Schools, university labs and small workshops teach robotics with small driving robots. Wheeled ones get stuck on carpet edges and door strips, so these buyers want a small tracked robot chassis, like a toy tank without its hull. It comes as a kit, to be built and repaired with hand tools and a soldering iron. A catalogue maker will sell it without electronics. Buyers add their own battery, motor driver, controller and sensors, fixed with M3 screws, and often a 9 g servo (body 23 x 12 mm). The battery should ride low. Bare circuit boards will lie on the chassis.

It drives indoors on dry floors and carpet, steers by its tracks and turns on the spot. A lesson means about 20 minutes of driving with short turns. A worn or broken track must be repairable in class without replacing it whole.

The maker cuts and bends sheet, runs small lathes and mills, prints prototypes and packs kits. Nearby suppliers offer castings, wire forms, mouldings, extrusions, pressings, plating, circuit boards and catalogue hardware.

| Target | Value |
|---|---|
| Volume | 3,000 a year |
| Making cost | 30 euros at most, tools included |
| Payload | 2 kg, roughly centred |
| Length x width x height | 200 x 210 x 120 mm at most |
| Mass without the buyer's equipment | 750 g at most |
| Speed on 12 V, unloaded | 0.8 m/s at least |
| Slope with full payload | 10 degrees, continuous |
| Turn on the spot with full payload | 3 seconds at a time |
| Ground clearance between the tracks | 10 mm at least |
| Gross mounting area | 200 cm² at least |
| Height of the buyer's battery and driver | up to 40 mm |
| Supply | 6 to 12 V; driver gives 2 A a channel |
| Driver's motor sockets | two-pole JST XH, 2.5 mm pitch |

The designer's answer:

**1. What each track must pull**

At the limits the robot weighs 2.75 kg, or 27 N. I assume a rolling resistance of 6%, which is 1.6 N. A 10 degree slope adds 27 x 0.174 = 4.7 N. Each track therefore pulls 3.2 N on the slope and 0.8 N on the level. Turning on the spot is harder and depends on the layout.

**2. Motors at opposite corners**

A suitable 33 mm gearmotor is 44 mm long with its solder tags. Two placed end to end at the same end of the chassis need a frame about 94 mm wide. That makes the robot about 206 mm wide, close to the limit, with both motors' weight at one end.

I put them at diagonal corners, where each can reach past the middle of a 78 mm frame. The left side is then the right side turned half a turn about the vertical, so no part is handed. The robot is 190 mm wide over the tracks.

**3. Twenty teeth and 48 links**

With an 8 mm track pitch, 20 teeth move the robot 160 mm a turn. At 350 rpm that is 0.93 m/s.
- Sixteen teeth would give 0.75 m/s, and the lower axle would leave only 7.6 mm under the motors.
- Twenty-four teeth would need 0.097 N m on the slope, nearly all of the motor's 0.1 N m rating.

With 48 links the wheel centres are 112 mm apart and the chassis is 173 mm long. There are no road wheels, so the weight rests under the end wheels, 56 mm from the middle. With sideways friction of 0.45, a turn takes 0.45 x 27 x 0.056 = 0.68 N m. Over the 145.5 mm between track centres that is 4.7 N a track, or 5.5 N with the rolling resistance. Using the full 200 mm with 54 links would raise the drive torque in a turn to 0.17 N m, half the stall torque.

**4. The gearmotor**

The pitch radius is 25.6 mm, so each drive needs:

| Case | Torque |
|---|---|
| Level | 0.02 N m |
| 10 degree slope | 0.08 N m |
| Turn on the spot | 0.14 N m |

I buy a 12 V, 350 rpm motor with an 18.75:1 all-metal gearbox. Its estimated torque is 0.1 N m working and 0.33 N m stalled. It draws 1.5 A stalled, within the driver's 2 A. A 250 rpm version would reach only 0.67 m/s. An encoder would serve only some buyers and costs money in every kit, so there is none.

**5. A track that can be mended**

A one-piece rubber belt is quick to fit, but a tear scraps it and wear cannot be taken out link by link. I use separate links on wire pins. The yearly need is 288,000 links, which pays for a mould. One link serves both tracks, which saves a second mould.

The links are acetal, which runs well on steel pins without oil. Each pin is 1.2 mm stainless wire. It is tight only at a knurled end and turns freely in the next link, so it can be pushed out for repair. A jammed track pulls 0.33 / 0.0256 = 13 N. If one eye takes all of that, its 3.6 mm width and two 0.8 mm walls see 2.3 MPa.

**6. Sprockets from two flat discs**

A moulded wheel needs its own tool and a metal hub. Two stamped 2 mm aluminium discs on three brass standoffs do the same work. Both use one toothed outline and differ only in the centre hole.

A turned aluminium coupling carries them. Two set screws hold it on the motor shaft's flat. A flat on its body drives the inner disc, and a flatted spigot fits the outer one, so the two rows of teeth line up.

There is no outer bearing. Track pull and weight together put about 14.6 N on the shaft, at worst all on the outer disc, 43 mm beyond its retaining-ring groove. The shaft is 4 mm thick there, which gives 14.6 x 43 / 6.3 = 100 MPa. Its 3 mm tail, behind the output gear, sees 14.6 x 46.5 x 6.6 / 13 / 2.65 = 130 MPa. Notches, tooth force and fatigue come on top, so its strength isn't shown and has to be worked out with the motor's maker. An outer bearing would need a bracket outside the track, in the way of track repair.

**7. Idlers that take up wear**

Each idler has two smooth discs, 17 mm apart, with the links' guide horns between them. Its 48.1 mm rim carries the links at the sprocket's pitch radius. Two flanged 4 x 7 x 2.5 mm bearings run on a stainless axle.

A spring tensioner adds parts. Instead, the axle's M4 screw clamps in a slot between two large washers. It can move 5.75 mm outward, which takes up 2 x 5.75 / 48 = 0.24 mm of wear in each hinge. It can move 0.75 mm inward for closing the track.

**8. One bent sheet for the body**

The frame is 2 mm aluminium 5052 with four ears bent down. It weighs about 80 g. In steel it would weigh about 240 g and take the chassis over 750 g. Laser cutting and bending need no dedicated tool at 3,000 a year.

When a track jams, both its runs pull on the idler with 26 N, at worst all on the outer disc, 39 mm from the ear. The twist in the 43.5 x 2 mm ear is then 3 x 26 x 39 / (43.5 x 4) = 17 MPa.

**9. A second level for the electronics**

A single wide plate over the tracks would give the area, but the battery would ride high and the tracks would be covered. The battery goes on the frame. A 148 x 100 x 3 mm acrylic deck stands above it on four 50 mm brass posts. Acrylic insulates bare boards. On the metal frame they need an insulating sheet, which the kit lacks.

With 20 N at mid-span, the bending moment is 20 x 98.5 / 4 = 493 N mm. About 70 mm of width is left beside the centre hole, so the stress is about 5 MPa.

Three of the posts stand in slots in the frame, 3.2 mm wide, which leave each 5 mm hexagon 6 mm² of seat. At 0.5 N m the nut pulls about 830 N, or 140 MPa on that seat. A 4 mm slot would halve the seat and crush the sheet.

**10. Leads**

Each motor has a red and a black lead, 250 mm long, ending in a keyed XH plug. A clip under the frame takes the pull off the solder tags. The spare length lies coiled beside it. The leads come up through a 14.5 mm hole, and enough pays out to reach a driver on either level.

**Making**

- Frame: laser cut, bent, tumbled, anodised black. The upper motor holes are drilled after bending, because they lie close to the bend.
- Deck: laser cut.
- Discs: stamped, tumbled. The idler discs' bearing seats are reamed.
- Coupling: turned, flats milled in one set-up, cross holes drilled in a jig.
- Idler axle: turned, tapped at both ends.
- Link: injection moulded, with a slide from each edge for the pin holes.
- Pin: sheared and pointed in one blow, then knurled.
- Bought: gearmotors, bearings, standoffs, washers, screws, nuts, clips, leads.

**Assembly and service**

1. Fix the posts to the frame with nuts.
2. Screw on the idler axles finger-tight, at the inner ends of their slots.
3. Fit the motors, pass their leads down through the cable hole, solder them and clip them in.
4. Build the idlers and slide them on, each held by an M2 screw and washer.
5. Join the toothed discs on their standoffs, index holes in line, and push each coupling in through the inner disc. Tighten the M4 screw to 2.3 N m on its conical washer.
6. Slide the sprockets on, line them up with the idlers and tighten the set screws.
7. Pin the tracks round the wheels.
8. Draw each idler out until the upper run sags 5 to 8 mm. Tighten its screw from the frame's open end with a 3 mm key.
9. Screw on the deck at 0.15 N m. Its screws have a nylon patch, because threadlocker crazes acrylic.

To mend a track, slacken the idler, push out two pins and change the link.

**Check against the brief**

- Volume: not shown. 288,000 links mean one every 25 s in 2,000 hours; the mould's cycle and cavities must be settled.
- Making cost: not costed, which must be done before release. The single link mould, shared disc outline, untooled frame and plain motors serve it.
- Payload: to be tested on the whole robot, since the motors' bushes carry part of it. The deck sees about 5 MPa, up to 14 at a hole's edge, against acrylic's 70; crazing is to be tested.
- Size: met, 173 x 190 x 105 mm over tracks and deck screws against 200 x 210 x 120, and 184 mm long with both idlers fully out.
- Mass: met on estimate. With leads and all hardware it comes to about 665 g of 750.
- Speed: met at the motor's rated speed, 0.93 m/s against 0.8.
- Slope: 0.08 against 0.1 N m. To be tested, since the motor torque is an estimate. Grip is open too: the acetal links need a friction of tan 10° = 0.18, or else rubber pads.
- Turn on the spot: to be tested. It needs 0.14 N m, above the working torque and under half the stall torque on 12 V, so full-load turns must stay short. On 6 V the stall torque falls to about 0.17 N m, which leaves little in hand. If it stalls there, the gearing must be lower; 21:1 still gives 0.8 m/s. The test must cover the heat of a 20 minute lesson.
- Ground clearance: met, 12.7 mm under the motors against 10. Crossing door strips is to be tested.
- Mounting area: met, 148 cm² on the deck and 98 cm² on the frame against 200.
- Fixings: the frame's slots take M3 screws and the deck's window the servo. The deck's 5 mm holes need washers, which aren't in the model yet.
- Equipment height: met, 50 mm under the deck against 40, except right below a servo, which hangs down into that space at one end.
- Supply and sockets: met, 1.5 A a motor at stall, XH plugs.

Weak spots: the overhung sprocket loads the motor's own bushes, whose wear stays open until tested. If they wear out early, an outer bearing must be added. The gearboxes are not sealed, so the robot is for dry floors. Without springs or road wheels it rides hard.

design.py (build123d, millimetres) builds the pieces and their assembly, and ends with product, the parts list, where each made piece names the folder of its shop programs. Part 1 of 2:

FILE: design.py
"""Tracked robot chassis: a bent frame, two gearmotors at opposite corners, two link tracks and an acrylic deck."""
from math import acos, atan2, cos, degrees, hypot, pi, radians, sin, sqrt, tan

from build123d import *


# ---- Track link: x along the pitch from its own pin, y outward from the pin line, z across from the inner edge
PITCH, LINKS = 8, 48
LINK_WIDTH, BAR_LENGTH = 44.5, 42.7
BAR_TOP, BAR_WIDTH, BAR_BACK = 3.6, 2.5, 2.5
BAR_RAMP, BAR_END = 6, 1.2
BAR_NOTCHES, NOTCH_WIDTH, NOTCH_DEPTH = (11, 21.5, 31.5), 2.8, 0.7
KNUCKLE_R, HINGE_PLAY, HINGE_RANGE = 1.5, 0.2, (-12, 54)  # the knuckles and the pin's groove
GROOVE_END, DIMPLE_D, DIMPLE_AT, DIMPLE_FLOOR = 28.6, 1.2, 40.4, 2.2
FINGERS = ((3.1, 9.2, 4.4, 8), (12.6, 20.2, 13.4, 19.2), (23.2, 29.2, 24.2, 28.2), (33.6, 40.2, 34.5, 39.3))  # root from, to; tip from, to
SHOE, SHOE_START, SHOE_END = 1.2, 1.7, 6.3
RIB, RIB_ROOT, RIB_TIP, CROSS_RIB_AT = 0.8, 3, 1.3, 5.2  # ribs no thinner than acetal fills
BRIDGE_WIDTH, BRIDGE_LENGTH, BRIDGE_UNDER = 1.2, 6.8, 2.1
TAB_START, TAB_RIB = 2.1, 0.4
EJECTOR_D, EJECTOR_DEPTH = 2.6, 0.1
HORNS, HORN_HEIGHT, HORN_ROOT, HORN_TIP, HORN_THICK, HORN_LEAN = (9.2, 23.8), 4.7, 3.8, 2.6, 1.8, 0.3
HORN_FILLET = 0.2
DRAINS, DRAIN_D, DRAIN_AT = (11.2, 21.6), 1, 3.2
PIN_D, PIN_LENGTH, PIN_SLIP, PIN_FREE = 1.2, 42.5, 1.25, 1.4  # the pin slides through the bar's bores, and turns in the fingers' eyes
PIN_KNURL, KNURL_D = 3, 1.35  # only its knurled end is tight, in the outer bore: about 60 N to push in or out
GRIP_BAND = (-0.05, 0.04)  # limits on that bore, so that every knurl bites and every shank still passes
EYE_AT = PITCH - (PIN_FREE - PIN_D) / 2  # moulded short by the hinge's play, so that a pulled track has the sprocket's pitch

# ---- Wheels
SHEET = 2
TEETH, WHEEL_D, TIP_D = 20, 48, 54
TOOTH_BASE, TOOTH_TIP_R, TOOTH_ROOT_R = 4.6, 1.1, 1.2
PITCH_R, TOOTH_ANGLE = PITCH / 2 / sin(pi / TEETH), 360 / TEETH
IDLER_D = round(2 * (PITCH_R * cos(pi / TEETH) - SHOE), 1)  # its rim carries the links' shoes at the sprocket's pitch radius
SPOKES = 3
WINDOW_RADII, WINDOW_ANGLE, WINDOW_CORNER = (11.5, 19.5), 64, 1
INDEX_D, INDEX_R = 3, 18
SPROCKET_SCREW_R, IDLER_SCREW_R = 10.5, 8.5
DISC_HOLE_D = 3.1  # close on the M3 screws, which keep the two rows of teeth in line within 0.25
SPROCKET_SPACER, IDLER_SPACER, SPACER_AF = 28, 17, 4.7
M3_CLEAR, M4_CLEAR = 3.2, 4.3
TAP_DRILL = {2: 1.6, 3: 2.5, 4: 3.3}
SPACER_THREAD, SPACER_DRILL = 7.5, 9.5
DRILL_POINT = 118
BREAK, MOUTH = 0.3, 0.2  # chamfers of edges, and of tapped and reamed holes

# ---- Coupling, from its motor end
COUPLING_D, COUPLING_LENGTH = 12, 39
BORE_D, BORE_DEPTH, BORE_DRILL_D, BORE_DRILL = 5, 12, 4.8, 13  # for the motor's 5 mm D shaft
SET_SCREWS, SET_SCREW_LENGTH = (2.8, 7.3), 4
COUPLING_FLAT, COUPLING_FLAT_FROM, FLAT_PLAY = 5, 8.5, 0.2  # drives the inner disc
SPIGOT_D, SPIGOT, SPIGOT_FLAT, SPIGOT_PLAY = 6, 1.7, 2.5, 0.1  # centres the outer disc, and takes it only with its teeth in line
HUB_THREAD, HUB_DRILL = 12.5, 15.5
SET_SCREW_ANGLE = -60  # from the discs' index hole, midway between two disc screws
LOCK_WASHER = (8.2, 4.1, 0.8)  # NF E 25-511 Z, a closed cone whose rim bears on the disc well outside the spigot's hole; drawn pressed flat

# ---- Idler axle and its MF74ZZ flanged bearings
BEARING_BORE, BEARING_D, BEARING_WIDTH, FLANGE_D, FLANGE = 4, 7, 2.5, 8.2, 0.6
INNER_RING_D, OUTER_RING_BORE = 5.1, 5.2  # balls and shields are drawn as part of the outer ring
SEAT_D = 6.99  # N7, a light press on the outer ring; the flanges hold the wheel sideways
AXLE_D, JOURNAL_D, COLLAR_D, COLLAR, END_PLAY = 7, 3.97, 5, 0.6, 0.3  # journal and collar
AXLE_THREAD, AXLE_DRILL, TIP_THREAD, TIP_DRILL = 8, 10.5, 6.5, 8
WASHER_D = 16
END_WASHER = (5, 2.2, 0.3)

# ---- Frame
FRAME_LENGTH, FRAME_WIDTH, WAIST = 140, 78, 74.5
BEND_R = 2
RELIEF = 2  # bend reliefs
EAR_LENGTH, EAR_DEPTH, EAR_CORNER = 43.5, 36.5, 9
AXLE_DROP = 22
SLOT_WIDTH = M3_CLEAR
EDGE_SLOT_Y, INNER_SLOT_Y = 29.3, 13.6
FRAME_SLOTS = ((29.5, 63.5, EDGE_SLOT_Y), (-62, -27, EDGE_SLOT_Y), (-62, -23, INNER_SLOT_Y))  # from x, to x, at +-y
CABLE_HOLE_D, CABLE_HOLE_X = 14.5, -42.5
BOARD_HOLE_D, BOARD_HOLE_Y = 3.8, 22
POST_HOLE = (42.5, -BOARD_HOLE_Y)
BOARD_HOLES = ((57, BOARD_HOLE_Y), (57, -BOARD_HOLE_Y), (29, BOARD_HOLE_Y), (13, 29), (13, -29), (-6, 0), (-25.5, 0))
SPARE_HOLE = (34.5, -7.5)  # in the idler ears, from the axle line
SHAFT_HOLE_D, MOUNT_HOLE_D, TENSION_SLOT = 8.5, 3.4, (10.5, 4.5)
SLOT_OUT = 2.5  # the slot's middle lies so far beyond a new track's idler, since wear only lengthens a track
SLACKEN = (TENSION_SLOT[0] - 4) / 2 - SLOT_OUT  # the M4 screw's travel inward; outward it has 5.75

# ---- Gearmotor 33GB-520: z outward from its mounting face, the output shaft toward +x
MOTOR_D, GEARHEAD, CAN_D, CAN_LENGTH, CAP, CAP_BOSS = 33, 16.5, 32.4, 21, 2.5, (8, 3)
SHAFT_OFFSET, SHAFT_D, SHAFT_OUT, SHAFT_FLAT, SHAFT_FLAT_FROM = 6.5, 4.98, 16, 2, 5.5
MOUNT_R, MOUNT_ANGLES = 13.5, (90, 210, 330)  # three M3 holes
TAG_R, TAG_ANGLE, TAG_OUT, TAG, TAG_SEAT = 12, -12, 4, (0.4, 3), (3, 5, 0.7)
CASE_WALL, CASE_FRONT, GEAR_PLATE = 1.2, 4, 1.5  # the gearmotor's inside, from here to RATIO
BUSH_D, BUSH_OUT, RUN = 8, 2, 0.04
TAIL_D, TAIL_BOSS = 3, (5, 2)  # the output shaft's second journal, 13 behind the middle of its bush, runs greased in the gear plate
RING, CASE_SCREW, CAN_SCREW_LENGTH, SCREW_RIM = (7, 4, 0.6), (2.5, 4.7), 4, 0.3
CASE_SCREW_R, CASE_SCREW_ANGLES, CAN_SCREW_R, CAN_SCREW_ANGLES, PILLAR_D = 12.5, (245, 295), 8.5, (45, 225), 5
MODULE, PINION_TEETH, WHEEL_TEETH, OUTPUT_TEETH, BACKLASH = 0.4, 12, 30, 36, 0.08
GEAR_PIN_D, GEAR_HUB_D, WHEEL_FACE, PINION_FACE, OUTPUT_FACE, GEAR_PLAY = 2, 3, 2.4, 3.4, 2.8, 0.1
CAN_WALL, CAN_BOSS_D, MOTOR_BUSH = 0.8, 6.4, (4.8, 2.3)
MAGNET, MAGNET_ANGLE, MAGNET_LENGTH, AIR_GAP = 3.8, 130, 12, 0.4
ROTOR_SHAFT_D, CORE_LENGTH, CORE_AT, CORE_HUB_D, POLE, POLE_SHOE, POLE_ANGLE = 2, 8, 25, 6, 3, 1.6, 100
COIL, COMMUTATOR_D, BRUSH, BRUSH_AT, BRUSH_LEAF = 2, 5, 2, 3, 0.2
STAGES = (WHEEL_TEETH / PINION_TEETH, WHEEL_TEETH / PINION_TEETH, OUTPUT_TEETH / PINION_TEETH)
RATIO = STAGES[0] * STAGES[1] * STAGES[2]
RPM, RATED, PEAK = 350, 0.1, 0.33  # at the output shaft, on 12 V; the torques, in N m, are estimates

# ---- Deck and posts
DECK, DECK_CORNER, DECK_THICK = (148, 100), 8, 3
DECK_CENTRE_D, DECK_HOLE_D = 17, 5
DECK_HOLE_PAIRS = ((-47, 35), (-40, 40.5), (-33.5, 45), (-24, 29.5), (-19.5, 22), (-30.5, 15), (30, 15), (25, 29.2), (33.5, 45), (40, 40.5), (47, 35))
DECK_HOLES = ((-60, 0), (-40, 0), (-4, -22), (9, 22))
CORNER_SLOT, CORNER_SLOT_WIDTH = ((52.5, 45.5), (62.5, 32.5)), 5
CORNER_HOLES, CORNER_HOLE_D = ((63.8, 41.3), (66.8, 43.7)), 4.5
SIDE_Y, SIDE_SLOT, SIDE_WINDOW, SIDE_WINDOW_X = 38.5, (20, 5), (15, 10), 20.5
SERVO_X, SERVO_WINDOW, SERVO_NOTCH = 57, (12.5, 23.5), (4, 31)  # takes an SG90 servo
CROSS_SLOT, CROSS_SLOT_OFFSET = (4.5, 30), 10.3
CUT_CORNER = 0.8
POST_LENGTH, POST_AF, POST_STUD = 50, 5, 5
REAR_POST_X = -56
POSTS = ((REAR_POST_X, -EDGE_SLOT_Y), (REAR_POST_X, EDGE_SLOT_Y), POST_HOLE, (POST_HOLE[0], EDGE_SLOT_Y))
DECK_SCREW_HEAD, DECK_SCREW_LENGTH = (5.6, 1), 8

# ---- Leads
LEAD_D, LEAD_LENGTH, LEAD_Y, LEAD_DROP = 1.3, 250, 4, 4
SPARE_R, SPARE_RISE, SPARE_COILS = 10, 2, ((0, 2), (10, 1.5))  # the spare length lies coiled under the frame; x and turns, right and left
PLUG, PLUG_PITCH, PLUG_X = (7.5, 7.3, 4.2), 2.5, -56  # JST XHP-2
CONTACT, CONTACT_BARREL, HEADER_PIN = (6.5, 1.6), 2.5, 0.64  # JST SXH-001T; takes the square pins of a B2B-XH header
CLIP, CLIP_X, CLIP_ARM, CLIP_THROAT = (10, 10, 1), 17, 1, 1

# ---- Layout: each side is laid out along x, with y up from the axle line and z outward from the middle
WRAP_LINKS, RUN_LINKS = TEETH // 2, (LINKS - TEETH) // 2
SPAN = RUN_LINKS * PITCH
SPROCKET_X = 55
IDLER_X = SPROCKET_X - SPAN
MOTOR_X = SPROCKET_X - SHAFT_OFFSET
AXLE_Z = PITCH_R + BAR_TOP
TOP_Z = AXLE_Z + AXLE_DROP
EAR_OUT, EAR_IN = FRAME_WIDTH / 2, FRAME_WIDTH / 2 - SHEET
TRACK_IN, WHEEL_MIDDLE = 50.5, 67
SPROCKET_FACES = (WHEEL_MIDDLE - SPROCKET_SPACER / 2, WHEEL_MIDDLE + SPROCKET_SPACER / 2)
IDLER_FACES = (WHEEL_MIDDLE - IDLER_SPACER / 2, WHEEL_MIDDLE + IDLER_SPACER / 2)
AXLE_START = EAR_OUT + SHEET
AXLE_SHOULDER = IDLER_FACES[0] - SHEET - FLANGE - AXLE_START
AXLE_LENGTH = IDLER_FACES[1] + SHEET + FLANGE + END_PLAY - AXLE_START
SPROCKET_ANGLES, IDLER_ANGLES = (81, 9), (218, 245)  # right, left

UP = (Align.CENTER, Align.CENTER, Align.MIN)
DOWN = (Align.CENTER, Align.CENTER, Align.MAX)


def polar(r, angle):
    return r * cos(radians(angle)), r * sin(radians(angle))


def both_sides(points):
    return [(x, side * y) for x, y in points for side in (1, -1)]


def sector(inner, outer, middle, angle):
    """A piece of a ring, centred on the direction middle."""
    a, b = middle - angle / 2, middle + angle / 2
    with BuildSketch(mode=Mode.PRIVATE) as ring:
        with BuildLine():
            ThreePointArc(polar(outer, a), polar(outer, middle), polar(outer, b))
            Line(polar(outer, b), polar(inner, b))
            ThreePointArc(polar(inner, b), polar(inner, middle), polar(inner, a))
            Line(polar(inner, a), polar(outer, a))
        make_face()
    return ring.sketch


def blind_hole(d, depth, drill_d, drill):
    """What a tapped or reamed hole takes away, from z = 0 downward: chamfer, finished size, drilled size and the drill's point."""
    r, point = drill_d / 2, drill_d / 2 / tan(radians(DRILL_POINT / 2))
    with BuildPart(mode=Mode.PRIVATE) as hole:
        with BuildSketch(Plane.XZ):
            Polygon((0, 0), (0, -drill - point), (r, -drill), (r, -depth), (d / 2, -depth), (d / 2, -MOUTH), (d / 2 + MOUTH, 0), align=None)
        revolve(axis=Axis.Z)
    return hole.part


def tapped_hole(d, thread, drill):
    return blind_hole(d, thread, TAP_DRILL[d], drill)


def ring(outside, bore, height):
    with BuildPart() as part:
        Cylinder(outside / 2, height, align=UP)
        Hole(bore / 2)
    return part.part


# ---------------------------------------------------------------- frame and deck
def frame_top():
    """The flat top, out to where the ears' bends begin; between the ears it runs on to the waist."""
    gap, bend_start = FRAME_LENGTH - 2 * EAR_LENGTH, EAR_IN - BEND_R
    with BuildSketch(mode=Mode.PRIVATE) as top:
        Rectangle(FRAME_LENGTH, 2 * bend_start)
        Rectangle(gap - 2 * RELIEF, WAIST)
        with GridLocations(gap - RELIEF, 2 * bend_start, 2, 2):
            Circle(RELIEF / 2, mode=Mode.SUBTRACT)
        for start, end, y in FRAME_SLOTS:
            with Locations(*both_sides([((start + end) / 2, y)])):
                SlotOverall(end - start, SLOT_WIDTH, mode=Mode.SUBTRACT)
        with Locations((CABLE_HOLE_X, 0)):
            Circle(CABLE_HOLE_D / 2, mode=Mode.SUBTRACT)
        with Locations(*BOARD_HOLES):
            Circle(BOARD_HOLE_D / 2, mode=Mode.SUBTRACT)
        with Locations(POST_HOLE):
            Circle(M3_CLEAR / 2, mode=Mode.SUBTRACT)
    return top.sketch


def ear_pair():
    """A motor ear and an idler ear below the bend, seen from outside, with y up from the axle line."""
    with BuildSketch(mode=Mode.PRIVATE) as ears:
        with Locations(*[(end * (FRAME_LENGTH - EAR_LENGTH) / 2, AXLE_DROP - EAR_DEPTH) for end in (1, -1)]):
            Rectangle(EAR_LENGTH, EAR_DEPTH - SHEET - BEND_R, align=(Align.CENTER, Align.MIN))
        fillet(ears.vertices().group_by(Axis.Y)[0], EAR_CORNER)
        with Locations((SPROCKET_X, 0)):
            Circle(SHAFT_HOLE_D / 2, mode=Mode.SUBTRACT)
        with Locations((MOTOR_X, 0)):
            with Locations(*[polar(MOUNT_R, a) for a in MOUNT_ANGLES]):
                Circle(MOUNT_HOLE_D / 2, mode=Mode.SUBTRACT)
        with Locations((IDLER_X - SLOT_OUT, 0)):
            SlotOverall(*TENSION_SLOT, mode=Mode.SUBTRACT)
        with Locations((-SPARE_HOLE[0], SPARE_HOLE[1])):
            Circle(M3_CLEAR / 2, mode=Mode.SUBTRACT)
    return ears.sketch


def make_frame():
    """Origin in the middle of the top face."""
    with BuildPart() as frame:
        with BuildSketch(Plane.XZ.offset(EAR_IN)):
            with Locations((0, -AXLE_DROP)):
                add(ear_pair())
        extrude(amount=SHEET)
        with BuildSketch(Plane.YZ.offset(-FRAME_LENGTH / 2), Plane.YZ.offset(FRAME_LENGTH / 2 - EAR_LENGTH)):
            with Locations((BEND_R - EAR_IN, -BEND_R - SHEET)):
                add(sector(BEND_R, BEND_R + SHEET, 135, 90))
        extrude(amount=EAR_LENGTH)
        add(frame.part.rotate(Axis.Z, 180))
        extrude(frame_top(), -SHEET)
    return frame.part


def deck_outline():
    corners = [(sx, sy) for sx in (1, -1) for sy in (1, -1)]
    with BuildSketch(mode=Mode.PRIVATE) as deck:
        RectangleRounded(*DECK, DECK_CORNER)
        Circle(DECK_CENTRE_D / 2, mode=Mode.SUBTRACT)
        with Locations(*POSTS):
            Circle(M3_CLEAR / 2, mode=Mode.SUBTRACT)
        with Locations(*DECK_HOLES, *both_sides(DECK_HOLE_PAIRS)):
            Circle(DECK_HOLE_D / 2, mode=Mode.SUBTRACT)
        for sx, sy in corners:
            (x0, y0), (x1, y1) = CORNER_SLOT
            SlotCenterPoint((sx * (x0 + x1) / 2, sy * (y0 + y1) / 2), (sx * x1, sy * y1), CORNER_SLOT_WIDTH, mode=Mode.SUBTRACT)
            with Locations(*[(sx * x, sy * y) for x, y in CORNER_HOLES]):
                Circle(CORNER_HOLE_D / 2, mode=Mode.SUBTRACT)
        with Locations(*both_sides([(0, SIDE_Y)])):
            RectangleRounded(*SIDE_SLOT, CUT_CORNER, mode=Mode.SUBTRACT)
        with Locations(*both_sides([(SIDE_WINDOW_X, SIDE_Y)])):
            RectangleRounded(*SIDE_WINDOW, CUT_CORNER, mode=Mode.SUBTRACT)
        with Locations((SERVO_X, 0)):
            RectangleRounded(*SERVO_WINDOW, CUT_CORNER, mode=Mode.SUBTRACT)
            SlotOverall(SERVO_NOTCH[1], SERVO_NOTCH[0], rotation=90, mode=Mode.SUBTRACT)
            with GridLocations(2 * CROSS_SLOT_OFFSET, 0, 2, 1):
                SlotOverall(CROSS_SLOT[1], CROSS_SLOT[0], rotation=90, mode=Mode.SUBTRACT)
    return deck.sketch


def make_deck():
    with BuildPart() as deck:
        extrude(deck_outline(), DECK_THICK)
    return deck.part


# ---------------------------------------------------------------- wheels
def disc_windows():
    with BuildSketch(mode=Mode.PRIVATE) as windows:
        for k in range(SPOKES):
            add(sector(*WINDOW_RADII, (k + 0.5) * 360 / SPOKES, WINDOW_ANGLE))
        fillet(windows.vertices(), WINDOW_CORNER)
    return windows.sketch


def toothed_outline():
    base, tip = sqrt((WHEEL_D / 2) ** 2 - (TOOTH_BASE / 2) ** 2), TIP_D / 2 - TOOTH_TIP_R
    flank = degrees(atan2(TOOTH_BASE / 2, base - tip) - acos(TOOTH_TIP_R / hypot(base - tip, TOOTH_BASE / 2)))
    x, y = polar(TOOTH_TIP_R, flank)
    with BuildSketch(mode=Mode.PRIVATE) as tooth:
        with BuildLine():
            Polyline((tip + x, y), (base, TOOTH_BASE / 2), (base, -TOOTH_BASE / 2), (tip + x, -y))
            ThreePointArc((tip + x, -y), (TIP_D / 2, 0), (tip + x, y))
        make_face()
    with BuildSketch(mode=Mode.PRIVATE) as outline:
        Circle(WHEEL_D / 2)
        with PolarLocations(0, TEETH):
            add(tooth.sketch)
        fillet([v for v in outline.vertices() if abs(hypot(v.X, v.Y) - WHEEL_D / 2) < 0.01], TOOTH_ROOT_R)
    return outline.sketch


def round_of(d):
    with BuildSketch(mode=Mode.PRIVATE) as circle:
        Circle(d / 2)
    return circle.sketch


def flatted_hole(d, flat, play):
    """The flat lies opposite the index hole, so that a disc is the same either way up."""
    with BuildSketch(mode=Mode.PRIVATE) as hole:
        Circle(d / 2 + play / 2)
        with Locations((-flat - play / 2, 0)):
            Rectangle(d, d, align=(Align.MAX, Align.CENTER), mode=Mode.SUBTRACT)
    return hole.sketch


def disc(outline, centre, screw_r):
    with BuildPart() as part:
        with BuildSketch():
            add(outline)
            add(centre, mode=Mode.SUBTRACT)
            add(disc_windows(), mode=Mode.SUBTRACT)
        extrude(amount=SHEET)
        with PolarLocations(screw_r, SPOKES):
            Hole(DISC_HOLE_D / 2)
        with Locations((INDEX_R, 0)):
            Hole(INDEX_D / 2)
    return part.part


def make_outer_sprocket_disc():
    return disc(toothed_outline(), flatted_hole(SPIGOT_D, SPIGOT_FLAT, SPIGOT_PLAY), SPROCKET_SCREW_R)


def make_inner_sprocket_disc():
    return disc(toothed_outline(), flatted_hole(COUPLING_D, COUPLING_FLAT, FLAT_PLAY), SPROCKET_SCREW_R)


def make_idler_disc():
    """The bearing is pressed in from the upper face."""
    with BuildPart() as idler:
        add(disc(round_of(IDLER_D), round_of(SEAT_D), IDLER_SCREW_R))
        chamfer(idler.edges().filter_by(GeomType.CIRCLE).group_by(Axis.Z)[-1].sort_by_distance((0, 0, SHEET))[0], MOUTH)
    return idler.part


def make_coupling():
    """The motor's shaft goes in at z = 0, under two set screws; the long flat drives the inner disc, and the outer disc is clamped on the flatted spigot."""
    with BuildPart() as coupling:
        Cylinder(COUPLING_D / 2, COUPLING_LENGTH, align=UP)
        Cylinder(SPIGOT_D / 2, COUPLING_LENGTH + SPIGOT, align=UP)
        rims = coupling.edges().filter_by(GeomType.CIRCLE)
        chamfer([*rims.group_by(SortBy.RADIUS)[-1], rims.sort_by(Axis.Z)[-1]], BREAK)
        with Locations(Rot(180, 0, 0)):
            add(blind_hole(BORE_D, BORE_DEPTH, BORE_DRILL_D, BORE_DRILL), mode=Mode.SUBTRACT)
        with Locations((0, 0, COUPLING_LENGTH + SPIGOT)):
            add(tapped_hole(4, HUB_THREAD, HUB_DRILL), mode=Mode.SUBTRACT)
        with Locations((-COUPLING_FLAT, 0, COUPLING_FLAT_FROM), (-SPIGOT_FLAT, 0, COUPLING_LENGTH)):
            Box(COUPLING_D, COUPLING_D, COUPLING_LENGTH, align=(Align.MAX, Align.CENTER, Align.MIN), mode=Mode.SUBTRACT)
        with BuildSketch(Plane.YZ.rotated((0, 0, SET_SCREW_ANGLE))):
            with Locations(*[(0, z) for z in SET_SCREWS]):
                Circle(3 / 2)
        extrude(amount=COUPLING_D, mode=Mode.SUBTRACT)
    return coupling.part


def make_idler_axle():
    """Its M4 end, at z = 0, is drawn against the ear; the collar touches the bearing's inner ring only."""
    r, collar, journal, step = AXLE_D / 2, COLLAR_D / 2, JOURNAL_D / 2, AXLE_SHOULDER - COLLAR
    with BuildPart() as axle:
        with BuildSketch(Plane.XZ):
            Polygon((0, 0), (r - BREAK, 0), (r, BREAK), (r, step - BREAK), (r - BREAK, step), (collar, step), (collar, AXLE_SHOULDER),
                    (journal, AXLE_SHOULDER), (journal, AXLE_LENGTH - BREAK), (journal - BREAK, AXLE_LENGTH), (0, AXLE_LENGTH), align=None)
        revolve(axis=Axis.Z)
        with Locations(Rot(180, 0, 0)):
            add(tapped_hole(4, AXLE_THREAD, AXLE_DRILL), mode=Mode.SUBTRACT)
        with Locations((0, 0, AXLE_LENGTH)):
            add(tapped_hole(2, TIP_THREAD, TIP_DRILL), mode=Mode.SUBTRACT)
    return axle.part


# ---------------------------------------------------------------- track
def finger_plan(finger, inset=0.0):
    """A finger's outline on the link's x-z plane, or the pocket between its ribs."""
    root_from, root_to, tip_from, tip_to = finger
    start, end = (BAR_BACK, SHOE_END - inset) if inset else (BAR_WIDTH / 2, SHOE_END)
    along = lambda x, root, tip: root + (tip - root) * (x - SHOE_START) / (SHOE_END - SHOE_START)
    return [(start, along(start, root_from, tip_from) + inset), (end, along(end, root_from, tip_from) + inset),
            (end, along(end, root_to, tip_to) - inset), (start, along(start, root_to, tip_to) - inset)]


def window_plan():
    """The opening between the third and the fourth finger, which the outer sprocket disc's teeth enter."""
    third, fourth = finger_plan(FINGERS[2]), finger_plan(FINGERS[3])
    return [third[3], third[2], fourth[1], fourth[0]]


def hinge_rooms():
    """The room under the bar for the two knuckles of the link behind, and between them the groove in which the pin lies."""
    lanes = [(start - HINGE_PLAY, end + HINGE_PLAY) for _, _, start, end in (FINGERS[0], FINGERS[3])]
    room = KNUCKLE_R + HINGE_PLAY
    with BuildPart(mode=Mode.PRIVATE) as rooms:
        for start, end in lanes:
            with BuildSketch(Plane.XY.offset(start)):
                Circle(room)
                with Locations((0, room)):
                    Rectangle(room, 3 * room, align=Align.MAX)
                Rectangle(room, 2 * room, align=(Align.MIN, Align.MAX))
            extrude(amount=end - start)
        with BuildSketch(Plane.XY.offset(lanes[0][1])):
            Circle(PIN_FREE / 2)
            Rectangle(PIN_FREE, 2 * room, align=(Align.CENTER, Align.MAX))
        extrude(amount=GROOVE_END - lanes[0][1])
    return rooms.part


def make_track_link():
    plan = Plane.XZ  # its normal points inward, to the wheels
    window = window_plan()
    with BuildPart() as link:
        # Cross bar, with ramped ends and three notches
        with BuildSketch():
            Polygon((-KNUCKLE_R, 0), (KNUCKLE_R, 0), (BAR_WIDTH / 2, BAR_TOP), (-BAR_WIDTH / 2, BAR_TOP), align=None)
        extrude(amount=BAR_LENGTH)
        with BuildSketch(Plane.ZY):
            with BuildLine():
                Polyline((0, BAR_END), (0, 0), (BAR_LENGTH, 0), (BAR_LENGTH, BAR_END))
                TangentArc((BAR_LENGTH - BAR_RAMP, BAR_TOP), (BAR_LENGTH, BAR_END), tangent=(1, 0))
                Line((BAR_LENGTH - BAR_RAMP, BAR_TOP), (BAR_RAMP, BAR_TOP))
                TangentArc((BAR_RAMP, BAR_TOP), (0, BAR_END), tangent=(-1, 0))
            make_face()
            with Locations(*[(z, BAR_TOP) for z in BAR_NOTCHES]):
                Rectangle(NOTCH_WIDTH, 2 * NOTCH_DEPTH, mode=Mode.SUBTRACT)
        extrude(amount=PITCH, both=True, mode=Mode.INTERSECT)
        # Fingers: ribs that fall from the bar to the tips, and the cross ribs between them
        with BuildPart() as ribs:
            with BuildSketch(plan):
                for finger in FINGERS:
                    Polygon(*finger_plan(finger), align=None)
                    Polygon(*finger_plan(finger, RIB), align=None, mode=Mode.SUBTRACT)
                for a, b in zip(FINGERS[:2], FINGERS[1:3]):
                    with Locations((CROSS_RIB_AT, (a[3] + b[2]) / 2)):
                        Rectangle(RIB, b[2] - a[3])
            extrude(amount=-RIB_ROOT)
            with BuildSketch():
                Polygon((0, 0), (SHOE_END, 0), (SHOE_END, RIB_TIP), (BAR_WIDTH / 2, RIB_ROOT), (0, RIB_ROOT), align=None)
            extrude(amount=LINK_WIDTH, mode=Mode.INTERSECT)
        with BuildSketch(Plane.XY.offset(FINGERS[0][0])):
            Polygon((0, 0), (BAR_BACK, 0), (BAR_WIDTH / 2, RIB_ROOT - RIB / 2), (0, RIB_ROOT - RIB / 2), align=None)
        extrude(amount=FINGERS[2][1] - FINGERS[0][0])
        # Shoe, with the sprocket's window, the ribbed outer tab and the ejector's mark
        with BuildSketch(plan):
            first, third, last = finger_plan(FINGERS[0]), finger_plan(FINGERS[2]), finger_plan(FINGERS[3])
            Polygon(*first[:2], *third[2:], align=None)
            Polygon(*last, align=None)
            with Locations((TAB_START, FINGERS[3][2])):
                Rectangle(SHOE_END - TAB_START, LINK_WIDTH - FINGERS[3][2], align=Align.MIN)
            with Locations(*[(DRAIN_AT, z) for z in DRAINS]):
                Circle(DRAIN_D / 2, mode=Mode.SUBTRACT)
        extrude(amount=SHOE)
        with BuildSketch(plan):
            with Locations(((TAB_START + SHOE_END) / 2, LINK_WIDTH)):
                with GridLocations(SHOE_END - TAB_START - RIB, 0, 2, 1):
                    Rectangle(RIB, LINK_WIDTH - FINGERS[3][3] + RIB / 2, align=(Align.CENTER, Align.MAX))
            with Locations(((TAB_START + SHOE_END) / 2, BAR_LENGTH)):
                Rectangle(SHOE_END - TAB_START, RIB)
        extrude(amount=-TAB_RIB)
        with BuildSketch(plan.offset(SHOE)):
            with Locations((PITCH / 2, (FINGERS[3][2] + FINGERS[3][3]) / 2)):
                Circle(EJECTOR_D / 2)
        extrude(amount=-EJECTOR_DEPTH, mode=Mode.SUBTRACT)
        # Bridge over the window, clear of the tooth's tip
        with BuildPart() as bridge:
            with Locations((PITCH / 2, 0, BAR_NOTCHES[2])):
                Box(BRIDGE_WIDTH, BRIDGE_UNDER + RIB, BRIDGE_LENGTH, align=(Align.CENTER, Align.MIN, Align.CENTER))
            with BuildSketch(plan):
                Polygon(*window, align=None)
            extrude(amount=-BRIDGE_UNDER, mode=Mode.SUBTRACT)
        # Knuckles: the bar's own, on which the sprocket's teeth bear, and one at the tip of each outer finger
        Cylinder(KNUCKLE_R, BAR_LENGTH, align=UP)
        add(hinge_rooms(), mode=Mode.SUBTRACT)
        for _, _, start, end in (FINGERS[0], FINGERS[3]):
            with BuildSketch(Plane.XY.offset(start)):
                with Locations((EYE_AT, 0)):
                    Circle(KNUCKLE_R)
                with Locations((SHOE_END, -SHOE)):
                    Rectangle(EYE_AT - SHOE_END, SHOE + RIB_TIP, align=Align.MIN)
            extrude(amount=end - start)
        # Guide horns, which run between the idler's discs
        for z in HORNS:
            with BuildPart() as horn:
                with BuildSketch(Plane.XY.offset(z)):
                    with Locations((PITCH / 2, -SHOE)):
                        Trapezoid(HORN_ROOT, HORN_HEIGHT, degrees(atan2(HORN_HEIGHT, (HORN_ROOT - HORN_TIP) / 2)), rotation=180, align=(Align.CENTER, Align.MIN))
                extrude(amount=HORN_THICK / 2, both=True)
                fillet(horn.edges().filter_by(Axis.Z).group_by(Axis.Y)[0], HORN_TIP / 2)
                with BuildSketch(Plane.ZY):
                    with Locations((z, -SHOE)):
                        Trapezoid(HORN_THICK, HORN_HEIGHT, degrees(atan2(HORN_HEIGHT, HORN_LEAN)), rotation=180, align=(Align.CENTER, Align.MIN))
                extrude(amount=PITCH, both=True, mode=Mode.INTERSECT)
            shoe = link.faces().filter_by(Plane.XZ).filter_by_position(Axis.Y, -SHOE - 0.01, -SHOE + 0.01).sort_by(SortBy.AREA)[-1]
            fillet(shoe.inner_wires().sort_by_distance((PITCH / 2, -SHOE, z))[0].edges(), HORN_FILLET)
        with BuildSketch(plan.offset(-DIMPLE_FLOOR)):
            with Locations((0, DIMPLE_AT)):
                Circle(DIMPLE_D / 2)
        extrude(amount=-BAR_TOP, mode=Mode.SUBTRACT)
        # Bores for the link's own pin, and eyes whose far side bears on the next link's
        with BuildSketch():
            Circle(PIN_SLIP / 2)
            with Locations((EYE_AT, 0)):
                Circle(PIN_FREE / 2)
        extrude(amount=LINK_WIDTH, mode=Mode.SUBTRACT)
    return link.part


def pin_profile():
    """Pointed at z = 0; the knurl, at the outer end, has a lead-in."""
    r, knurl, start = PIN_D / 2, KNURL_D / 2, PIN_LENGTH - PIN_KNURL
    return [(0, 0), (r - BREAK, 0), (r, BREAK), (r, start), (knurl, start + MOUTH), (knurl, PIN_LENGTH - BREAK), (knurl - BREAK, PIN_LENGTH), (0, PIN_LENGTH)]


def make_track_pin():
    with BuildPart() as pin:
        with BuildSketch(Plane.XZ):
            Polygon(*pin_profile(), align=None)
        revolve(axis=Axis.Z)
    return pin.part


def track_places():
    """Each link's place: along the upper run, round the sprocket, back along the floor and up round the idler."""
    half = [Pos(IDLER_X + k * PITCH, PITCH_R) for k in range(RUN_LINKS)]
    half += [Pos(SPROCKET_X, 0) * Rot(0, 0, -k * TOOTH_ANGLE) * Pos(0, PITCH_R) * Rot(0, 0, -TOOTH_ANGLE / 2) for k in range(WRAP_LINKS)]
    return half + [Pos(SPROCKET_X + IDLER_X, 0) * Rot(0, 0, 180) * place for place in half]


def hinge_bend(place):
    """How far a hinge is bent toward the wheels, so many pitches along the track."""
    def heading(link):
        halves, along = divmod(link + 0.5, LINKS / 2)
        return 180 * halves + TOOTH_ANGLE * max(along - RUN_LINKS, 0)
    return heading(place) - heading(place - 1)


# ---------------------------------------------------------------- standard parts
def make_cap_screw(d, length):
    """ISO 4762."""
    head, key = {2: (3.8, 1.5), 3: (5.5, 2.5), 4: (7, 3)}[d]
    with BuildPart() as screw:
        Cylinder(head / 2, d, align=UP)
        chamfer(screw.edges().sort_by(Axis.Z)[-1], d / 10)
        Cylinder(d / 2, length, align=DOWN)
        with BuildSketch(Plane.XY.offset(d)):
            RegularPolygon(key / 2, 6, major_radius=False)
        extrude(amount=-0.55 * d, mode=Mode.SUBTRACT)
    return screw.part


def make_button_screw():
    """ISO 7380 M3x6."""
    with BuildPart() as screw:
        with BuildSketch(Plane.XZ):
            with BuildLine():
                Polyline((1.3, 1.65), (0, 1.65), (0, -6), (1.5, -6), (1.5, 0), (2.85, 0), (2.85, 0.3))
                RadiusArc((2.85, 0.3), (1.3, 1.65), -3.2)
            make_face()
        revolve(axis=Axis.Z)
        with BuildSketch(Plane.XY.offset(1.65)):
            RegularPolygon(1, 6, major_radius=False)
        extrude(amount=-1.1, mode=Mode.SUBTRACT)
    return screw.part


def cross_recess(d, top):
    with BuildPart(mode=Mode.PRIVATE) as recess:
        with BuildSketch(Plane.XZ, Plane.YZ):
            with Locations((0, top)):
                Trapezoid(1.1 * d, 0.55 * d, 55, rotation=180, align=(Align.CENTER, Align.MIN))
        extrude(amount=d / 8, both=True)
    return recess.part


def make_countersunk_screw(d, head, length):
    """ISO 7046, cross recessed; the cone begins at z = 0."""
    with BuildPart() as screw:
        with BuildSketch(Plane.XZ):
            Polygon((0, SCREW_RIM), (0, SCREW_RIM - length), (d / 2, SCREW_RIM - length), (d / 2, (d - head) / 2), (head / 2, 0), (head / 2, SCREW_RIM), align=None)
        revolve(axis=Axis.Z)
        add(cross_recess(d, SCREW_RIM), mode=Mode.SUBTRACT)
    return screw.part


def make_deck_screw():
    """M3, with a low flat head and a cross recess."""
    head, height = DECK_SCREW_HEAD
    with BuildPart() as screw:
        Cylinder(head / 2, height, align=UP)
        fillet(screw.edges().sort_by(Axis.Z)[-1], BREAK)
        Cylinder(3 / 2, DECK_SCREW_LENGTH, align=DOWN)
        add(cross_recess(3, height), mode=Mode.SUBTRACT)
    return screw.part


def make_set_screw():
    """ISO 4026 M3x4."""
    with BuildPart() as screw:
        Cylinder(1.5, SET_SCREW_LENGTH, align=DOWN)
        chamfer(screw.edges().sort_by(Axis.Z)[0], 0.4)
        with BuildSketch():
            RegularPolygon(0.75, 6, major_radius=False)
        extrude(amount=-1.6, mode=Mode.SUBTRACT)
    return screw.part


def make_nut():
    """ISO 4032 M3."""
    with BuildPart() as nut:
        with BuildSketch():
            RegularPolygon(5.5 / 2, 6, major_radius=False)
        extrude(amount=2.4)
        Hole(1.5)
    return nut.part


def make_axle_washer():
    return ring(WASHER_D, M4_CLEAR, SHEET)


def standoff(across_flats, length, stud=0):
    """Hexagon standoff on z = 0, tapped M3 at the top; its foot has an M3 stud, or is tapped too."""
    with BuildPart() as part:
        Cylinder(across_flats / 2 + MOUTH + BREAK, length, align=UP)
        chamfer(part.edges().filter_by(GeomType.CIRCLE), BREAK)
        with BuildSketch():
            RegularPolygon(across_flats / 2, 6, major_radius=False)
        extrude(amount=length, mode=Mode.INTERSECT)
        with Locations(Pos(0, 0, length), *([] if stud else [Rot(180, 0, 0)])):
            add(tapped_hole(3, SPACER_THREAD, SPACER_DRILL), mode=Mode.SUBTRACT)
        if stud:
            Cylinder(3 / 2, stud, align=DOWN)
            chamfer(part.edges().sort_by(Axis.Z)[0], BREAK)
    return part.part


def make_deck_post():
    return standoff(POST_AF, POST_LENGTH, POST_STUD)


def make_sprocket_spacer():
    return standoff(SPACER_AF, SPROCKET_SPACER)


def make_idler_spacer():
    return standoff(SPACER_AF, IDLER_SPACER)


def make_bearing_outer_ring():
    """The flange lies above z = 0, on the disc's face."""
    with BuildPart() as outer:
        Cylinder(FLANGE_D / 2, FLANGE, align=UP)
        Cylinder(BEARING_D / 2, BEARING_WIDTH - FLANGE, align=DOWN)
        Hole(OUTER_RING_BORE / 2)
        with Locations((0, 0, FLANGE)):
            Cylinder((BEARING_D - FLANGE) / 2, BREAK, align=DOWN, mode=Mode.SUBTRACT)
    return outer.part


def make_bearing_inner_ring():
    with BuildPart() as inner:
        with Locations((0, 0, FLANGE)):
            Cylinder(INNER_RING_D / 2, BEARING_WIDTH, align=DOWN)
        Hole(BEARING_BORE / 2)
    return inner.part


# ---------------------------------------------------------------- gearmotor: one bought unit, its inside
CASE_DEPTH = GEARHEAD - GEAR_PLATE
CAN_END = -GEARHEAD - CAN_LENGTH
GEAR_CENTRES, OUTPUT_CENTRES = MODULE * (PINION_TEETH + WHEEL_TEETH) / 2, MODULE * (PINION_TEETH + OUTPUT_TEETH) / 2
SECOND_PIN_ANGLE = degrees(acos((GEAR_CENTRES**2 + SHAFT_OFFSET**2 - OUTPUT_CENTRES**2) / (2 * GEAR_CENTRES * SHAFT_OFFSET)))
GEAR_PINS = (polar(GEAR_CENTRES, SECOND_PIN_ANGLE + 60), polar(GEAR_CENTRES, SECOND_PIN_ANGLE))
GEAR_STEP = WHEEL_FACE + (PINION_FACE - OUTPUT_FACE)
GEAR_LEVELS = tuple(-CASE_DEPTH + 1 + k * GEAR_STEP for k in range(3))
CASE_SCREWS = [polar(CASE_SCREW_R, a) for a in CASE_SCREW_ANGLES]
CAN_SCREWS = [polar(CAN_SCREW_R, a) for a in CAN_SCREW_ANGLES]
BUSH_END = GEAR_LEVELS[2] + OUTPUT_FACE + GEAR_PLAY
ROTOR_R = CAN_D / 2 - CAN_WALL - MAGNET - AIR_GAP
FRONT_BUSH_END = -GEARHEAD - CAN_WALL


def gear_outline(teeth, turn=0.0):
    """Involute teeth at 20 degrees, the first one on +x."""
    pitch = MODULE * teeth / 2
    base, root, tip = pitch * cos(radians(20)), pitch - 1.25 * MODULE, pitch + MODULE
    involute = lambda r: degrees(tan(a := acos(min(base / r, 1))) - a)
    half = lambda r: 90 / teeth - degrees(BACKLASH / 2 / pitch) + involute(pitch) - involute(r)
    with BuildSketch(mode=Mode.PRIVATE) as outline:
        with BuildLine():
            for k in range(teeth):
                middle = turn + k * 360 / teeth
                rise, fall = ([polar(r, middle + way * half(r)) for r in (root, pitch, tip)] for way in (-1, 1))
                ThreePointArc(*rise)
                Line(rise[2], fall[2])
                ThreePointArc(*fall)
                Line(fall[0], polar(root, middle + 360 / teeth - half(root)))
        make_face()
    return outline.sketch


def gear_turns():
    """The turn of each compound gear and of the rotor at which all teeth are in mesh with the output gear."""
    centres, wheels = ((SHAFT_OFFSET, 0), GEAR_PINS[1], GEAR_PINS[0], (0, 0)), (OUTPUT_TEETH, WHEEL_TEETH, WHEEL_TEETH)
    turn, turns = 0, []
    for (x0, y0), (x1, y1), teeth in zip(centres, centres[1:], wheels):
        line = degrees(atan2(y1 - y0, x1 - x0))
        turn = (line + 180 + 180 / PINION_TEETH + (line - turn) * teeth / PINION_TEETH) % (360 / PINION_TEETH)
        turns.append(turn)
    return turns[::-1]


def make_gear_case():
    with BuildPart() as case:
        Cylinder(MOTOR_D / 2, CASE_DEPTH, align=DOWN)
        with Locations((0, 0, -CASE_FRONT)):
            Cylinder(MOTOR_D / 2 - CASE_WALL, CASE_DEPTH, align=DOWN, mode=Mode.SUBTRACT)
        with Locations(*[(x, y, 0) for x, y in CASE_SCREWS]):
            Cylinder(PILLAR_D / 2, CASE_DEPTH, align=DOWN)
        for pin, level in zip(GEAR_PINS, GEAR_LEVELS):
            with Locations(pin):
                Cylinder(GEAR_HUB_D / 2, -(level + WHEEL_FACE + PINION_FACE + GEAR_PLAY), align=DOWN)
        with Locations(*[(x, y, -CASE_FRONT / 2) for x, y in GEAR_PINS]):
            Cylinder(GEAR_PIN_D / 2, CASE_DEPTH, align=DOWN, mode=Mode.SUBTRACT)
        with Locations((SHAFT_OFFSET, 0)):
            Hole(BUSH_D / 2)
        with Locations(*[polar(MOUNT_R, a) for a in MOUNT_ANGLES]):
            Cylinder(3 / 2, CASE_FRONT, align=DOWN, mode=Mode.SUBTRACT)
        with Locations(*CASE_SCREWS):
            Cylinder(CASE_SCREW[1] / 2, SCREW_RIM, align=DOWN, mode=Mode.SUBTRACT)
        with Locations(*[(x, y, -SCREW_RIM) for x, y in CASE_SCREWS]):
            CounterSinkHole(CASE_SCREW[0] / 2 + GEAR_PLAY, CASE_SCREW[1] / 2, counter_sink_angle=90)
    return case.part


def make_gear_plate():
    with BuildPart() as plate:
        with Locations((0, 0, -GEARHEAD)):
            Cylinder(MOTOR_D / 2, GEAR_PLATE, align=UP)
        chamfer(plate.edges().sort_by(Axis.Z)[0], BREAK)
        for (x, y), level in zip(GEAR_PINS, GEAR_LEVELS):
            with Locations((x, y, -CASE_DEPTH)):
                Cylinder(GEAR_HUB_D / 2, level - GEAR_PLAY + CASE_DEPTH, align=UP)
        with Locations((SHAFT_OFFSET, 0, -CASE_DEPTH)):
            Cylinder(TAIL_BOSS[0] / 2, TAIL_BOSS[1], align=UP)
            Hole((TAIL_D + RUN) / 2, 2 * GEARHEAD)
        with Locations((0, 0, -CASE_DEPTH)):
            Hole(CAN_BOSS_D / 2)
        with Locations(*GEAR_PINS):
            Hole(GEAR_PIN_D / 2, 2 * GEARHEAD)
        with Locations(*CASE_SCREWS):
            Hole(CASE_SCREW[0] / 2, 2 * GEARHEAD)
        with Locations(*[(x, y, -CASE_DEPTH) for x, y in CAN_SCREWS]):
            CounterSinkHole(CASE_SCREW[0] / 2 + GEAR_PLAY, CASE_SCREW[1] / 2, counter_sink_angle=90)
    return plate.part


def make_gear_pin():
    with BuildPart() as pin:
        with Locations((0, 0, -GEARHEAD)):
            Cylinder(GEAR_PIN_D / 2, GEARHEAD - CASE_FRONT / 2, align=UP)
    return pin.part


def make_compound_gear():
    with BuildPart() as gear:
        extrude(gear_outline(WHEEL_TEETH), WHEEL_FACE, dir=(0, 0, 1))
        extrude(gear_outline(PINION_TEETH), WHEEL_FACE + PINION_FACE, dir=(0, 0, 1))
        Hole((GEAR_PIN_D + RUN) / 2)
    return gear.part


def make_output_bush():
    """Sintered bronze; it stands out of the face, into the ear's hole."""
    with BuildPart() as bush:
        with Locations((0, 0, BUSH_END)):
            Cylinder(BUSH_D / 2, BUSH_OUT - BUSH_END, align=UP)
        chamfer(bush.edges().sort_by(Axis.Z)[-1], BREAK)
        Hole((SHAFT_D + RUN) / 2)
    return bush.part


def make_output_shaft():
    """5 mm D shaft, its flat toward +x."""
    with BuildPart() as shaft:
        with Locations((0, 0, GEAR_LEVELS[2])):
            Cylinder(SHAFT_D / 2, SHAFT_OUT - GEAR_LEVELS[2], align=UP)
            Cylinder(TAIL_D / 2, GEARHEAD + GEAR_LEVELS[2] - BREAK, align=DOWN)
        chamfer(shaft.edges().sort_by(Axis.Z)[-1], BREAK)
        with Locations((0, 0, BUSH_OUT + GEAR_PLAY)):
            add(ring(*RING), mode=Mode.SUBTRACT)
        with Locations((SHAFT_FLAT, 0, SHAFT_FLAT_FROM)):
            Box(SHAFT_D, SHAFT_D, SHAFT_OUT, align=(Align.MIN, Align.CENTER, Align.MIN), mode=Mode.SUBTRACT)
    return shaft.part


def make_output_gear():
    with BuildPart() as gear:
        extrude(gear_outline(OUTPUT_TEETH), OUTPUT_FACE, dir=(0, 0, 1))
        Hole(SHAFT_D / 2)
    return gear.part


def make_motor_can():
    with BuildPart() as can:
        with Locations((0, 0, -GEARHEAD)):
            Cylinder(CAN_D / 2, CAN_LENGTH, align=DOWN)
        fillet(can.edges().sort_by(Axis.Z)[-1], CAN_WALL)
        with Locations((0, 0, -GEARHEAD)):
            Cylinder(CAN_BOSS_D / 2, GEAR_PLATE, align=UP)
        with Locations((0, 0, FRONT_BUSH_END)):
            Cylinder(CAN_D / 2 - CAN_WALL, CAN_LENGTH, align=DOWN, mode=Mode.SUBTRACT)
        Hole(MOTOR_BUSH[0] / 2, GEARHEAD + CAN_LENGTH)
        with Locations(*CAN_SCREWS):
            Hole(CASE_SCREW[0] / 2, GEARHEAD + CAN_LENGTH)
    return can.part


def make_magnet():
    outer = CAN_D / 2 - CAN_WALL
    with BuildPart() as magnet:
        extrude(sector(outer - MAGNET, outer, 90, MAGNET_ANGLE), MAGNET_LENGTH / 2, both=True)
    return magnet.part

def make_end_cap():
    """From the can's rim, z = 0; a spigot goes into the can."""
    bore = CAN_D / 2 - CAN_WALL
    with BuildPart() as cap:
        Cylinder(CAN_D / 2, CAP, align=DOWN)
        Cylinder(CAP_BOSS[0] / 2, CAP + CAP_BOSS[1], align=DOWN)
        fillet(cap.edges().sort_by(Axis.Z)[0], BREAK)
        add(ring(2 * bore, 2 * (bore - CASE_WALL), CAP))
        with BuildSketch(Plane.XY.offset(-CAP)):
            with PolarLocations(TAG_R, 2):
                Rectangle(*TAG_SEAT[:2])
        extrude(amount=-TAG_SEAT[2])
        Cylinder(MOTOR_BUSH[0] / 2, CAP + 1, align=DOWN, mode=Mode.SUBTRACT)
        with PolarLocations(TAG_R, 2):
            Box(*TAG, 4 * CAP, mode=Mode.SUBTRACT)
    return cap.part


def make_brush():
    """Solder tag, leaf and carbon block, from the can's rim."""
    top, carbon = BRUSH_AT + BRUSH / 2, COMMUTATOR_D / 2 + BRUSH
    with BuildPart() as brush:
        with BuildSketch(Plane.YZ.offset(TAG_R)):
            with Locations((0, top)):
                RectangleRounded(TAG[1], top + CAP + TAG_OUT, TAG[0], align=(Align.CENTER, Align.MAX))
            with Locations((0, TAG[1] / 2 - CAP - TAG_OUT)):
                Circle(TAG[1] / 5, mode=Mode.SUBTRACT)
        extrude(amount=TAG[0] / 2, both=True)
        with BuildSketch(Plane.XY.offset(BRUSH_AT)):
            Polygon((TAG_R, 0), (TAG_R, BRUSH_LEAF), (0, carbon + BRUSH_LEAF), (0, carbon), align=None)
            with Locations((0, carbon + BRUSH_LEAF)):
                Rectangle(BRUSH, BRUSH + 2 * BRUSH_LEAF, align=(Align.CENTER, Align.MAX))
            Circle(COMMUTATOR_D / 2, mode=Mode.SUBTRACT)
        extrude(amount=BRUSH / 2, both=True)
    return brush.part


def make_rotor():
    """Shaft with its pinion and thrust collar, and the three-pole stack."""
    with BuildPart() as rotor:
        with BuildSketch(Plane.XY.offset(-CORE_AT)):
            Circle(CORE_HUB_D / 2)
            with PolarLocations(0, 3):
                Rectangle(ROTOR_R - POLE_SHOE / 2, POLE, align=(Align.MIN, Align.CENTER))
                add(sector(ROTOR_R - POLE_SHOE, ROTOR_R, 0, POLE_ANGLE))
        extrude(amount=CORE_LENGTH / 2, both=True)
        with Locations((0, 0, CAN_END - CAP)):
            Cylinder(ROTOR_SHAFT_D / 2, GEAR_LEVELS[0] - CAN_END + CAP, align=UP)
        with Locations((0, 0, -CORE_AT)):
            Cylinder(ROTOR_SHAFT_D, CORE_AT + FRONT_BUSH_END - GEAR_PLAY, align=UP)
        with BuildSketch(Plane.XY.offset(GEAR_LEVELS[0] - BREAK)):
            add(gear_outline(PINION_TEETH))
        extrude(amount=WHEEL_FACE + 2 * BREAK)
    return rotor.part


def make_winding():
    """Three coils, and the commutator that their ends are soldered to."""
    start, end = CORE_HUB_D / 2 + 1, ROTOR_R - POLE_SHOE - 1
    with BuildPart() as winding:
        for k in range(3):
            with BuildSketch(Plane.YZ.rotated((0, 0, 120 * k)).offset(start)):
                with Locations((0, -CORE_AT)):
                    RectangleRounded(POLE + 2 * COIL, CORE_LENGTH + 2 * COIL, COIL)
                    Rectangle(POLE, CORE_LENGTH, mode=Mode.SUBTRACT)
            extrude(amount=end - start)
        with Locations((0, 0, -CORE_AT - CORE_LENGTH / 2 - COIL / 2)):
            Cylinder(start + COIL / 2, COIL / 4, align=DOWN)
            Cylinder(COMMUTATOR_D / 2, -CAN_END - CORE_AT - CORE_LENGTH / 2 - COIL / 2 - GEAR_PLAY, align=DOWN)
        Hole(ROTOR_SHAFT_D / 2, GEARHEAD + CAN_LENGTH)
    return winding.part


# ---------------------------------------------------------------- wiring
def make_plug():
    """JST XHP-2 housing, keyed by two ribs; the leads enter at +x."""
    length, width, height = PLUG
    with BuildPart() as plug:
        Box(length, width, height)
        with Locations(*both_sides([(0, PLUG_PITCH)])):
            Box(length, RIB, height / 2 + RIB, align=DOWN)
        with BuildSketch(Plane.YZ):
            with GridLocations(PLUG_PITCH, 0, 2, 1):
                Rectangle(CONTACT[1], CONTACT[1])
        extrude(amount=length, both=True, mode=Mode.SUBTRACT)
    return plug.part


def make_plug_contact():
    """A socket for the header's pin at -x, and the barrel that is crimped on the lead at +x."""
    length, side = CONTACT
    with BuildPart() as contact:
        Box(length, side, side)
        with BuildSketch(Plane.YZ):
            Rectangle(HEADER_PIN, HEADER_PIN)
        extrude(amount=-length, mode=Mode.SUBTRACT)
        with BuildSketch(Plane.YZ.offset(length / 2)):
            Circle(LEAD_D / 2)
        extrude(amount=-CONTACT_BARREL, mode=Mode.SUBTRACT)
    return contact.part


def make_lead_clip():
    """Stuck to the frame at z = 0; the leads snap in sideways under its arm, which takes the pull off the solder tags."""
    with BuildPart() as clip:
        Box(*CLIP, align=DOWN)
        with BuildSketch(Plane.YZ):
            Rectangle(PLUG[1], LEAD_DROP + LEAD_D / 2 + CLIP_ARM, align=(Align.CENTER, Align.MAX))
            with Locations((0, -LEAD_DROP)):
                SlotCenterToCenter(PLUG_PITCH, LEAD_D, mode=Mode.SUBTRACT)
                Rectangle(PLUG[1], CLIP_THROAT, align=(Align.MIN, Align.CENTER), mode=Mode.SUBTRACT)
        extrude(amount=CLIP[0] / 4, both=True)
    return clip.part


# ---------------------------------------------------------------- assembly
SIDES = [Rot(0, 0, turn) * Pos(0, 0, AXLE_Z) * Rot(90, 0, 0) for turn in (0, 180)]  # right, left
FLIP = Rot(180, 0, 0)


def at(z, places):
    return [place * Pos(0, 0, z) for place in places]


def each(places, *locals):
    return [place * local for place in places for local in locals]


def spoked(radius, places):
    return each(places, *[Rot(0, 0, k * 360 / SPOKES) * Pos(radius, 0) for k in range(SPOKES)])


def ends(places, faces):
    """The outer faces of each wheel's two discs, z pointing away from the wheel."""
    return each(places, Pos(0, 0, faces[0] - SHEET) * FLIP, Pos(0, 0, faces[1] + SHEET))


def copies(piece, places):
    return [place * piece for place in places]


if __name__ == "__main__":
    sprockets = [side * Pos(SPROCKET_X, 0) * Rot(0, 0, angle) for side, angle in zip(SIDES, SPROCKET_ANGLES)]
    idlers = [side * Pos(IDLER_X, 0) * Rot(0, 0, angle) for side, angle in zip(SIDES, IDLER_ANGLES)]
    flats = each(sprockets, Rot(0, 0, SET_SCREW_ANGLE))
    couplings = at(SPROCKET_FACES[1] - COUPLING_LENGTH, sprockets)
    hub_faces = at(SPROCKET_FACES[1] + SHEET, sprockets)
    motors = each(SIDES, Pos(MOTOR_X, 0, EAR_IN))
    outputs = each(motors, Pos(SHAFT_OFFSET, 0))
    caps = each(motors, Pos(0, 0, CAN_END) * Rot(0, 0, TAG_ANGLE))
    rotor_turn, *compound_turns = gear_turns()
    rotors = each(motors, Rot(0, 0, rotor_turn))
    compounds = each(motors, *[Pos(*pin, level) * Rot(0, 0, turn) for pin, level, turn in zip(GEAR_PINS, GEAR_LEVELS, compound_turns)])
    links = each(at(TRACK_IN, SIDES), *track_places())
    posts = [Pos(x, y, TOP_Z) for x, y in POSTS]
    clips = [Rot(0, 0, turn) * Pos(CLIP_X, y, TOP_Z - SHEET) for turn, y in ((0, LEAD_Y), (180, LEAD_Y + 2 * SPARE_R))]
    plugs = [Pos(PLUG_X, side * LEAD_Y, TOP_Z + PLUG[2] / 2) * FLIP for side in (1, -1)]

    compound_gear = make_compound_gear()

    assembly = Compound(children=[
        Pos(0, 0, TOP_Z) * make_frame(),  # Frame-1
        Pos(0, 0, TOP_Z + POST_LENGTH) * make_deck(),  # Deck-1
        *copies(make_deck_post(), posts),  # Deck post
        *copies(make_nut(), each(posts, Pos(0, 0, -SHEET) * FLIP)),  # Post nut
        *copies(make_deck_screw(), at(POST_LENGTH + DECK_THICK, posts)),  # Deck screw
        *copies(make_track_link(), links),  # Track link
        *copies(make_track_pin(), at((BAR_LENGTH - PIN_LENGTH) / 2, links)),  # Track pin
        *copies(make_coupling(), couplings),  # Coupling
        *copies(make_set_screw(), each(couplings, *[Rot(0, 0, SET_SCREW_ANGLE) * Pos(SHAFT_FLAT + SET_SCREW_LENGTH, 0, z) * Rot(0, 90, 0) for z in SET_SCREWS])),  # Set screw
        *copies(make_inner_sprocket_disc(), at(SPROCKET_FACES[0] - SHEET, sprockets)),  # Inner sprocket disc
        *copies(make_outer_sprocket_disc(), at(SPROCKET_FACES[1], sprockets)),  # Outer sprocket disc
        *copies(make_sprocket_spacer(), spoked(SPROCKET_SCREW_R, at(SPROCKET_FACES[0], sprockets))),  # Sprocket spacer
        *copies(make_cap_screw(3, 8), spoked(SPROCKET_SCREW_R, ends(sprockets, SPROCKET_FACES)) + spoked(IDLER_SCREW_R, ends(idlers, IDLER_FACES))),  # Disc screw
        *copies(ring(*LOCK_WASHER), hub_faces),  # Lock washer
        *copies(make_cap_screw(4, 12), at(LOCK_WASHER[2], hub_faces) + each(idlers, Pos(0, 0, EAR_IN - SHEET) * FLIP)),  # Hub screw
        *copies(make_idler_disc(), at(-SHEET, ends(idlers, IDLER_FACES))),  # Idler disc
        *copies(make_idler_spacer(), spoked(IDLER_SCREW_R, at(IDLER_FACES[0], idlers))),  # Idler spacer
        *copies(make_bearing_outer_ring(), ends(idlers, IDLER_FACES)),  # Bearing outer ring
        *copies(make_bearing_inner_ring(), ends(idlers, IDLER_FACES)),  # Bearing inner ring
        *copies(make_idler_axle(), at(AXLE_START, idlers)),  # Idler axle
        *copies(make_axle_washer(), each(idlers, Pos(0, 0, EAR_IN - SHEET), Pos(0, 0, EAR_OUT))),  # Axle washer
        *copies(ring(*END_WASHER), at(AXLE_START + AXLE_LENGTH, idlers)),  # End washer
        *copies(make_cap_screw(2, 6), at(AXLE_START + AXLE_LENGTH + END_WASHER[2], idlers)),  # End screw
        *copies(make_button_screw(), each(motors, *[Pos(*polar(MOUNT_R, a), SHEET) for a in MOUNT_ANGLES])),  # Motor screw
        *copies(make_gear_case(), motors),  # Gear case
        *copies(make_gear_plate(), motors),  # Gear plate
        *copies(make_countersunk_screw(*CASE_SCREW, GEARHEAD), each(motors, *[Pos(x, y, -SCREW_RIM) for x, y in CASE_SCREWS])),  # Case screw
        *copies(make_countersunk_screw(*CASE_SCREW, CAN_SCREW_LENGTH), each(motors, *[Pos(x, y, -CASE_DEPTH) for x, y in CAN_SCREWS])),  # Can screw
        *copies(make_gear_pin(), each(motors, *[Pos(pin) for pin in GEAR_PINS])),  # Gear pin
        *copies(compound_gear, compounds[::2]),  # First gear
        *copies(compound_gear, compounds[1::2]),  # Second gear
        *copies(make_output_gear(), at(GEAR_LEVELS[2], outputs)),  # Output gear
        *copies(make_output_shaft(), at(EAR_IN, flats)),  # Output shaft
        *copies(ring(*RING), at(BUSH_OUT + GEAR_PLAY, outputs)),  # Retaining ring
        *copies(make_output_bush(), outputs),  # Output bush
        *copies(make_motor_can(), motors),  # Motor can
        *copies(make_magnet(), each(at(-CORE_AT, motors), Rot(0, 0, TAG_ANGLE), Rot(0, 0, TAG_ANGLE + 180))),  # Magnet
        *copies(ring(MOTOR_BUSH[0], ROTOR_SHAFT_D + RUN, MOTOR_BUSH[1]), each(motors, Pos(0, 0, FRONT_BUSH_END), Pos(0, 0, CAN_END) * FLIP)),  # Motor bush
        *copies(make_rotor(), rotors),  # Rotor
        *copies(make_winding(), rotors),  # Winding
        *copies(make_end_cap(), caps),  # End cap
        *copies(make_brush(), each(caps, Rot(0, 0, 0), Rot(0, 0, 180))),  # Brush
        *copies(make_lead_clip(), clips),  # Lead clip
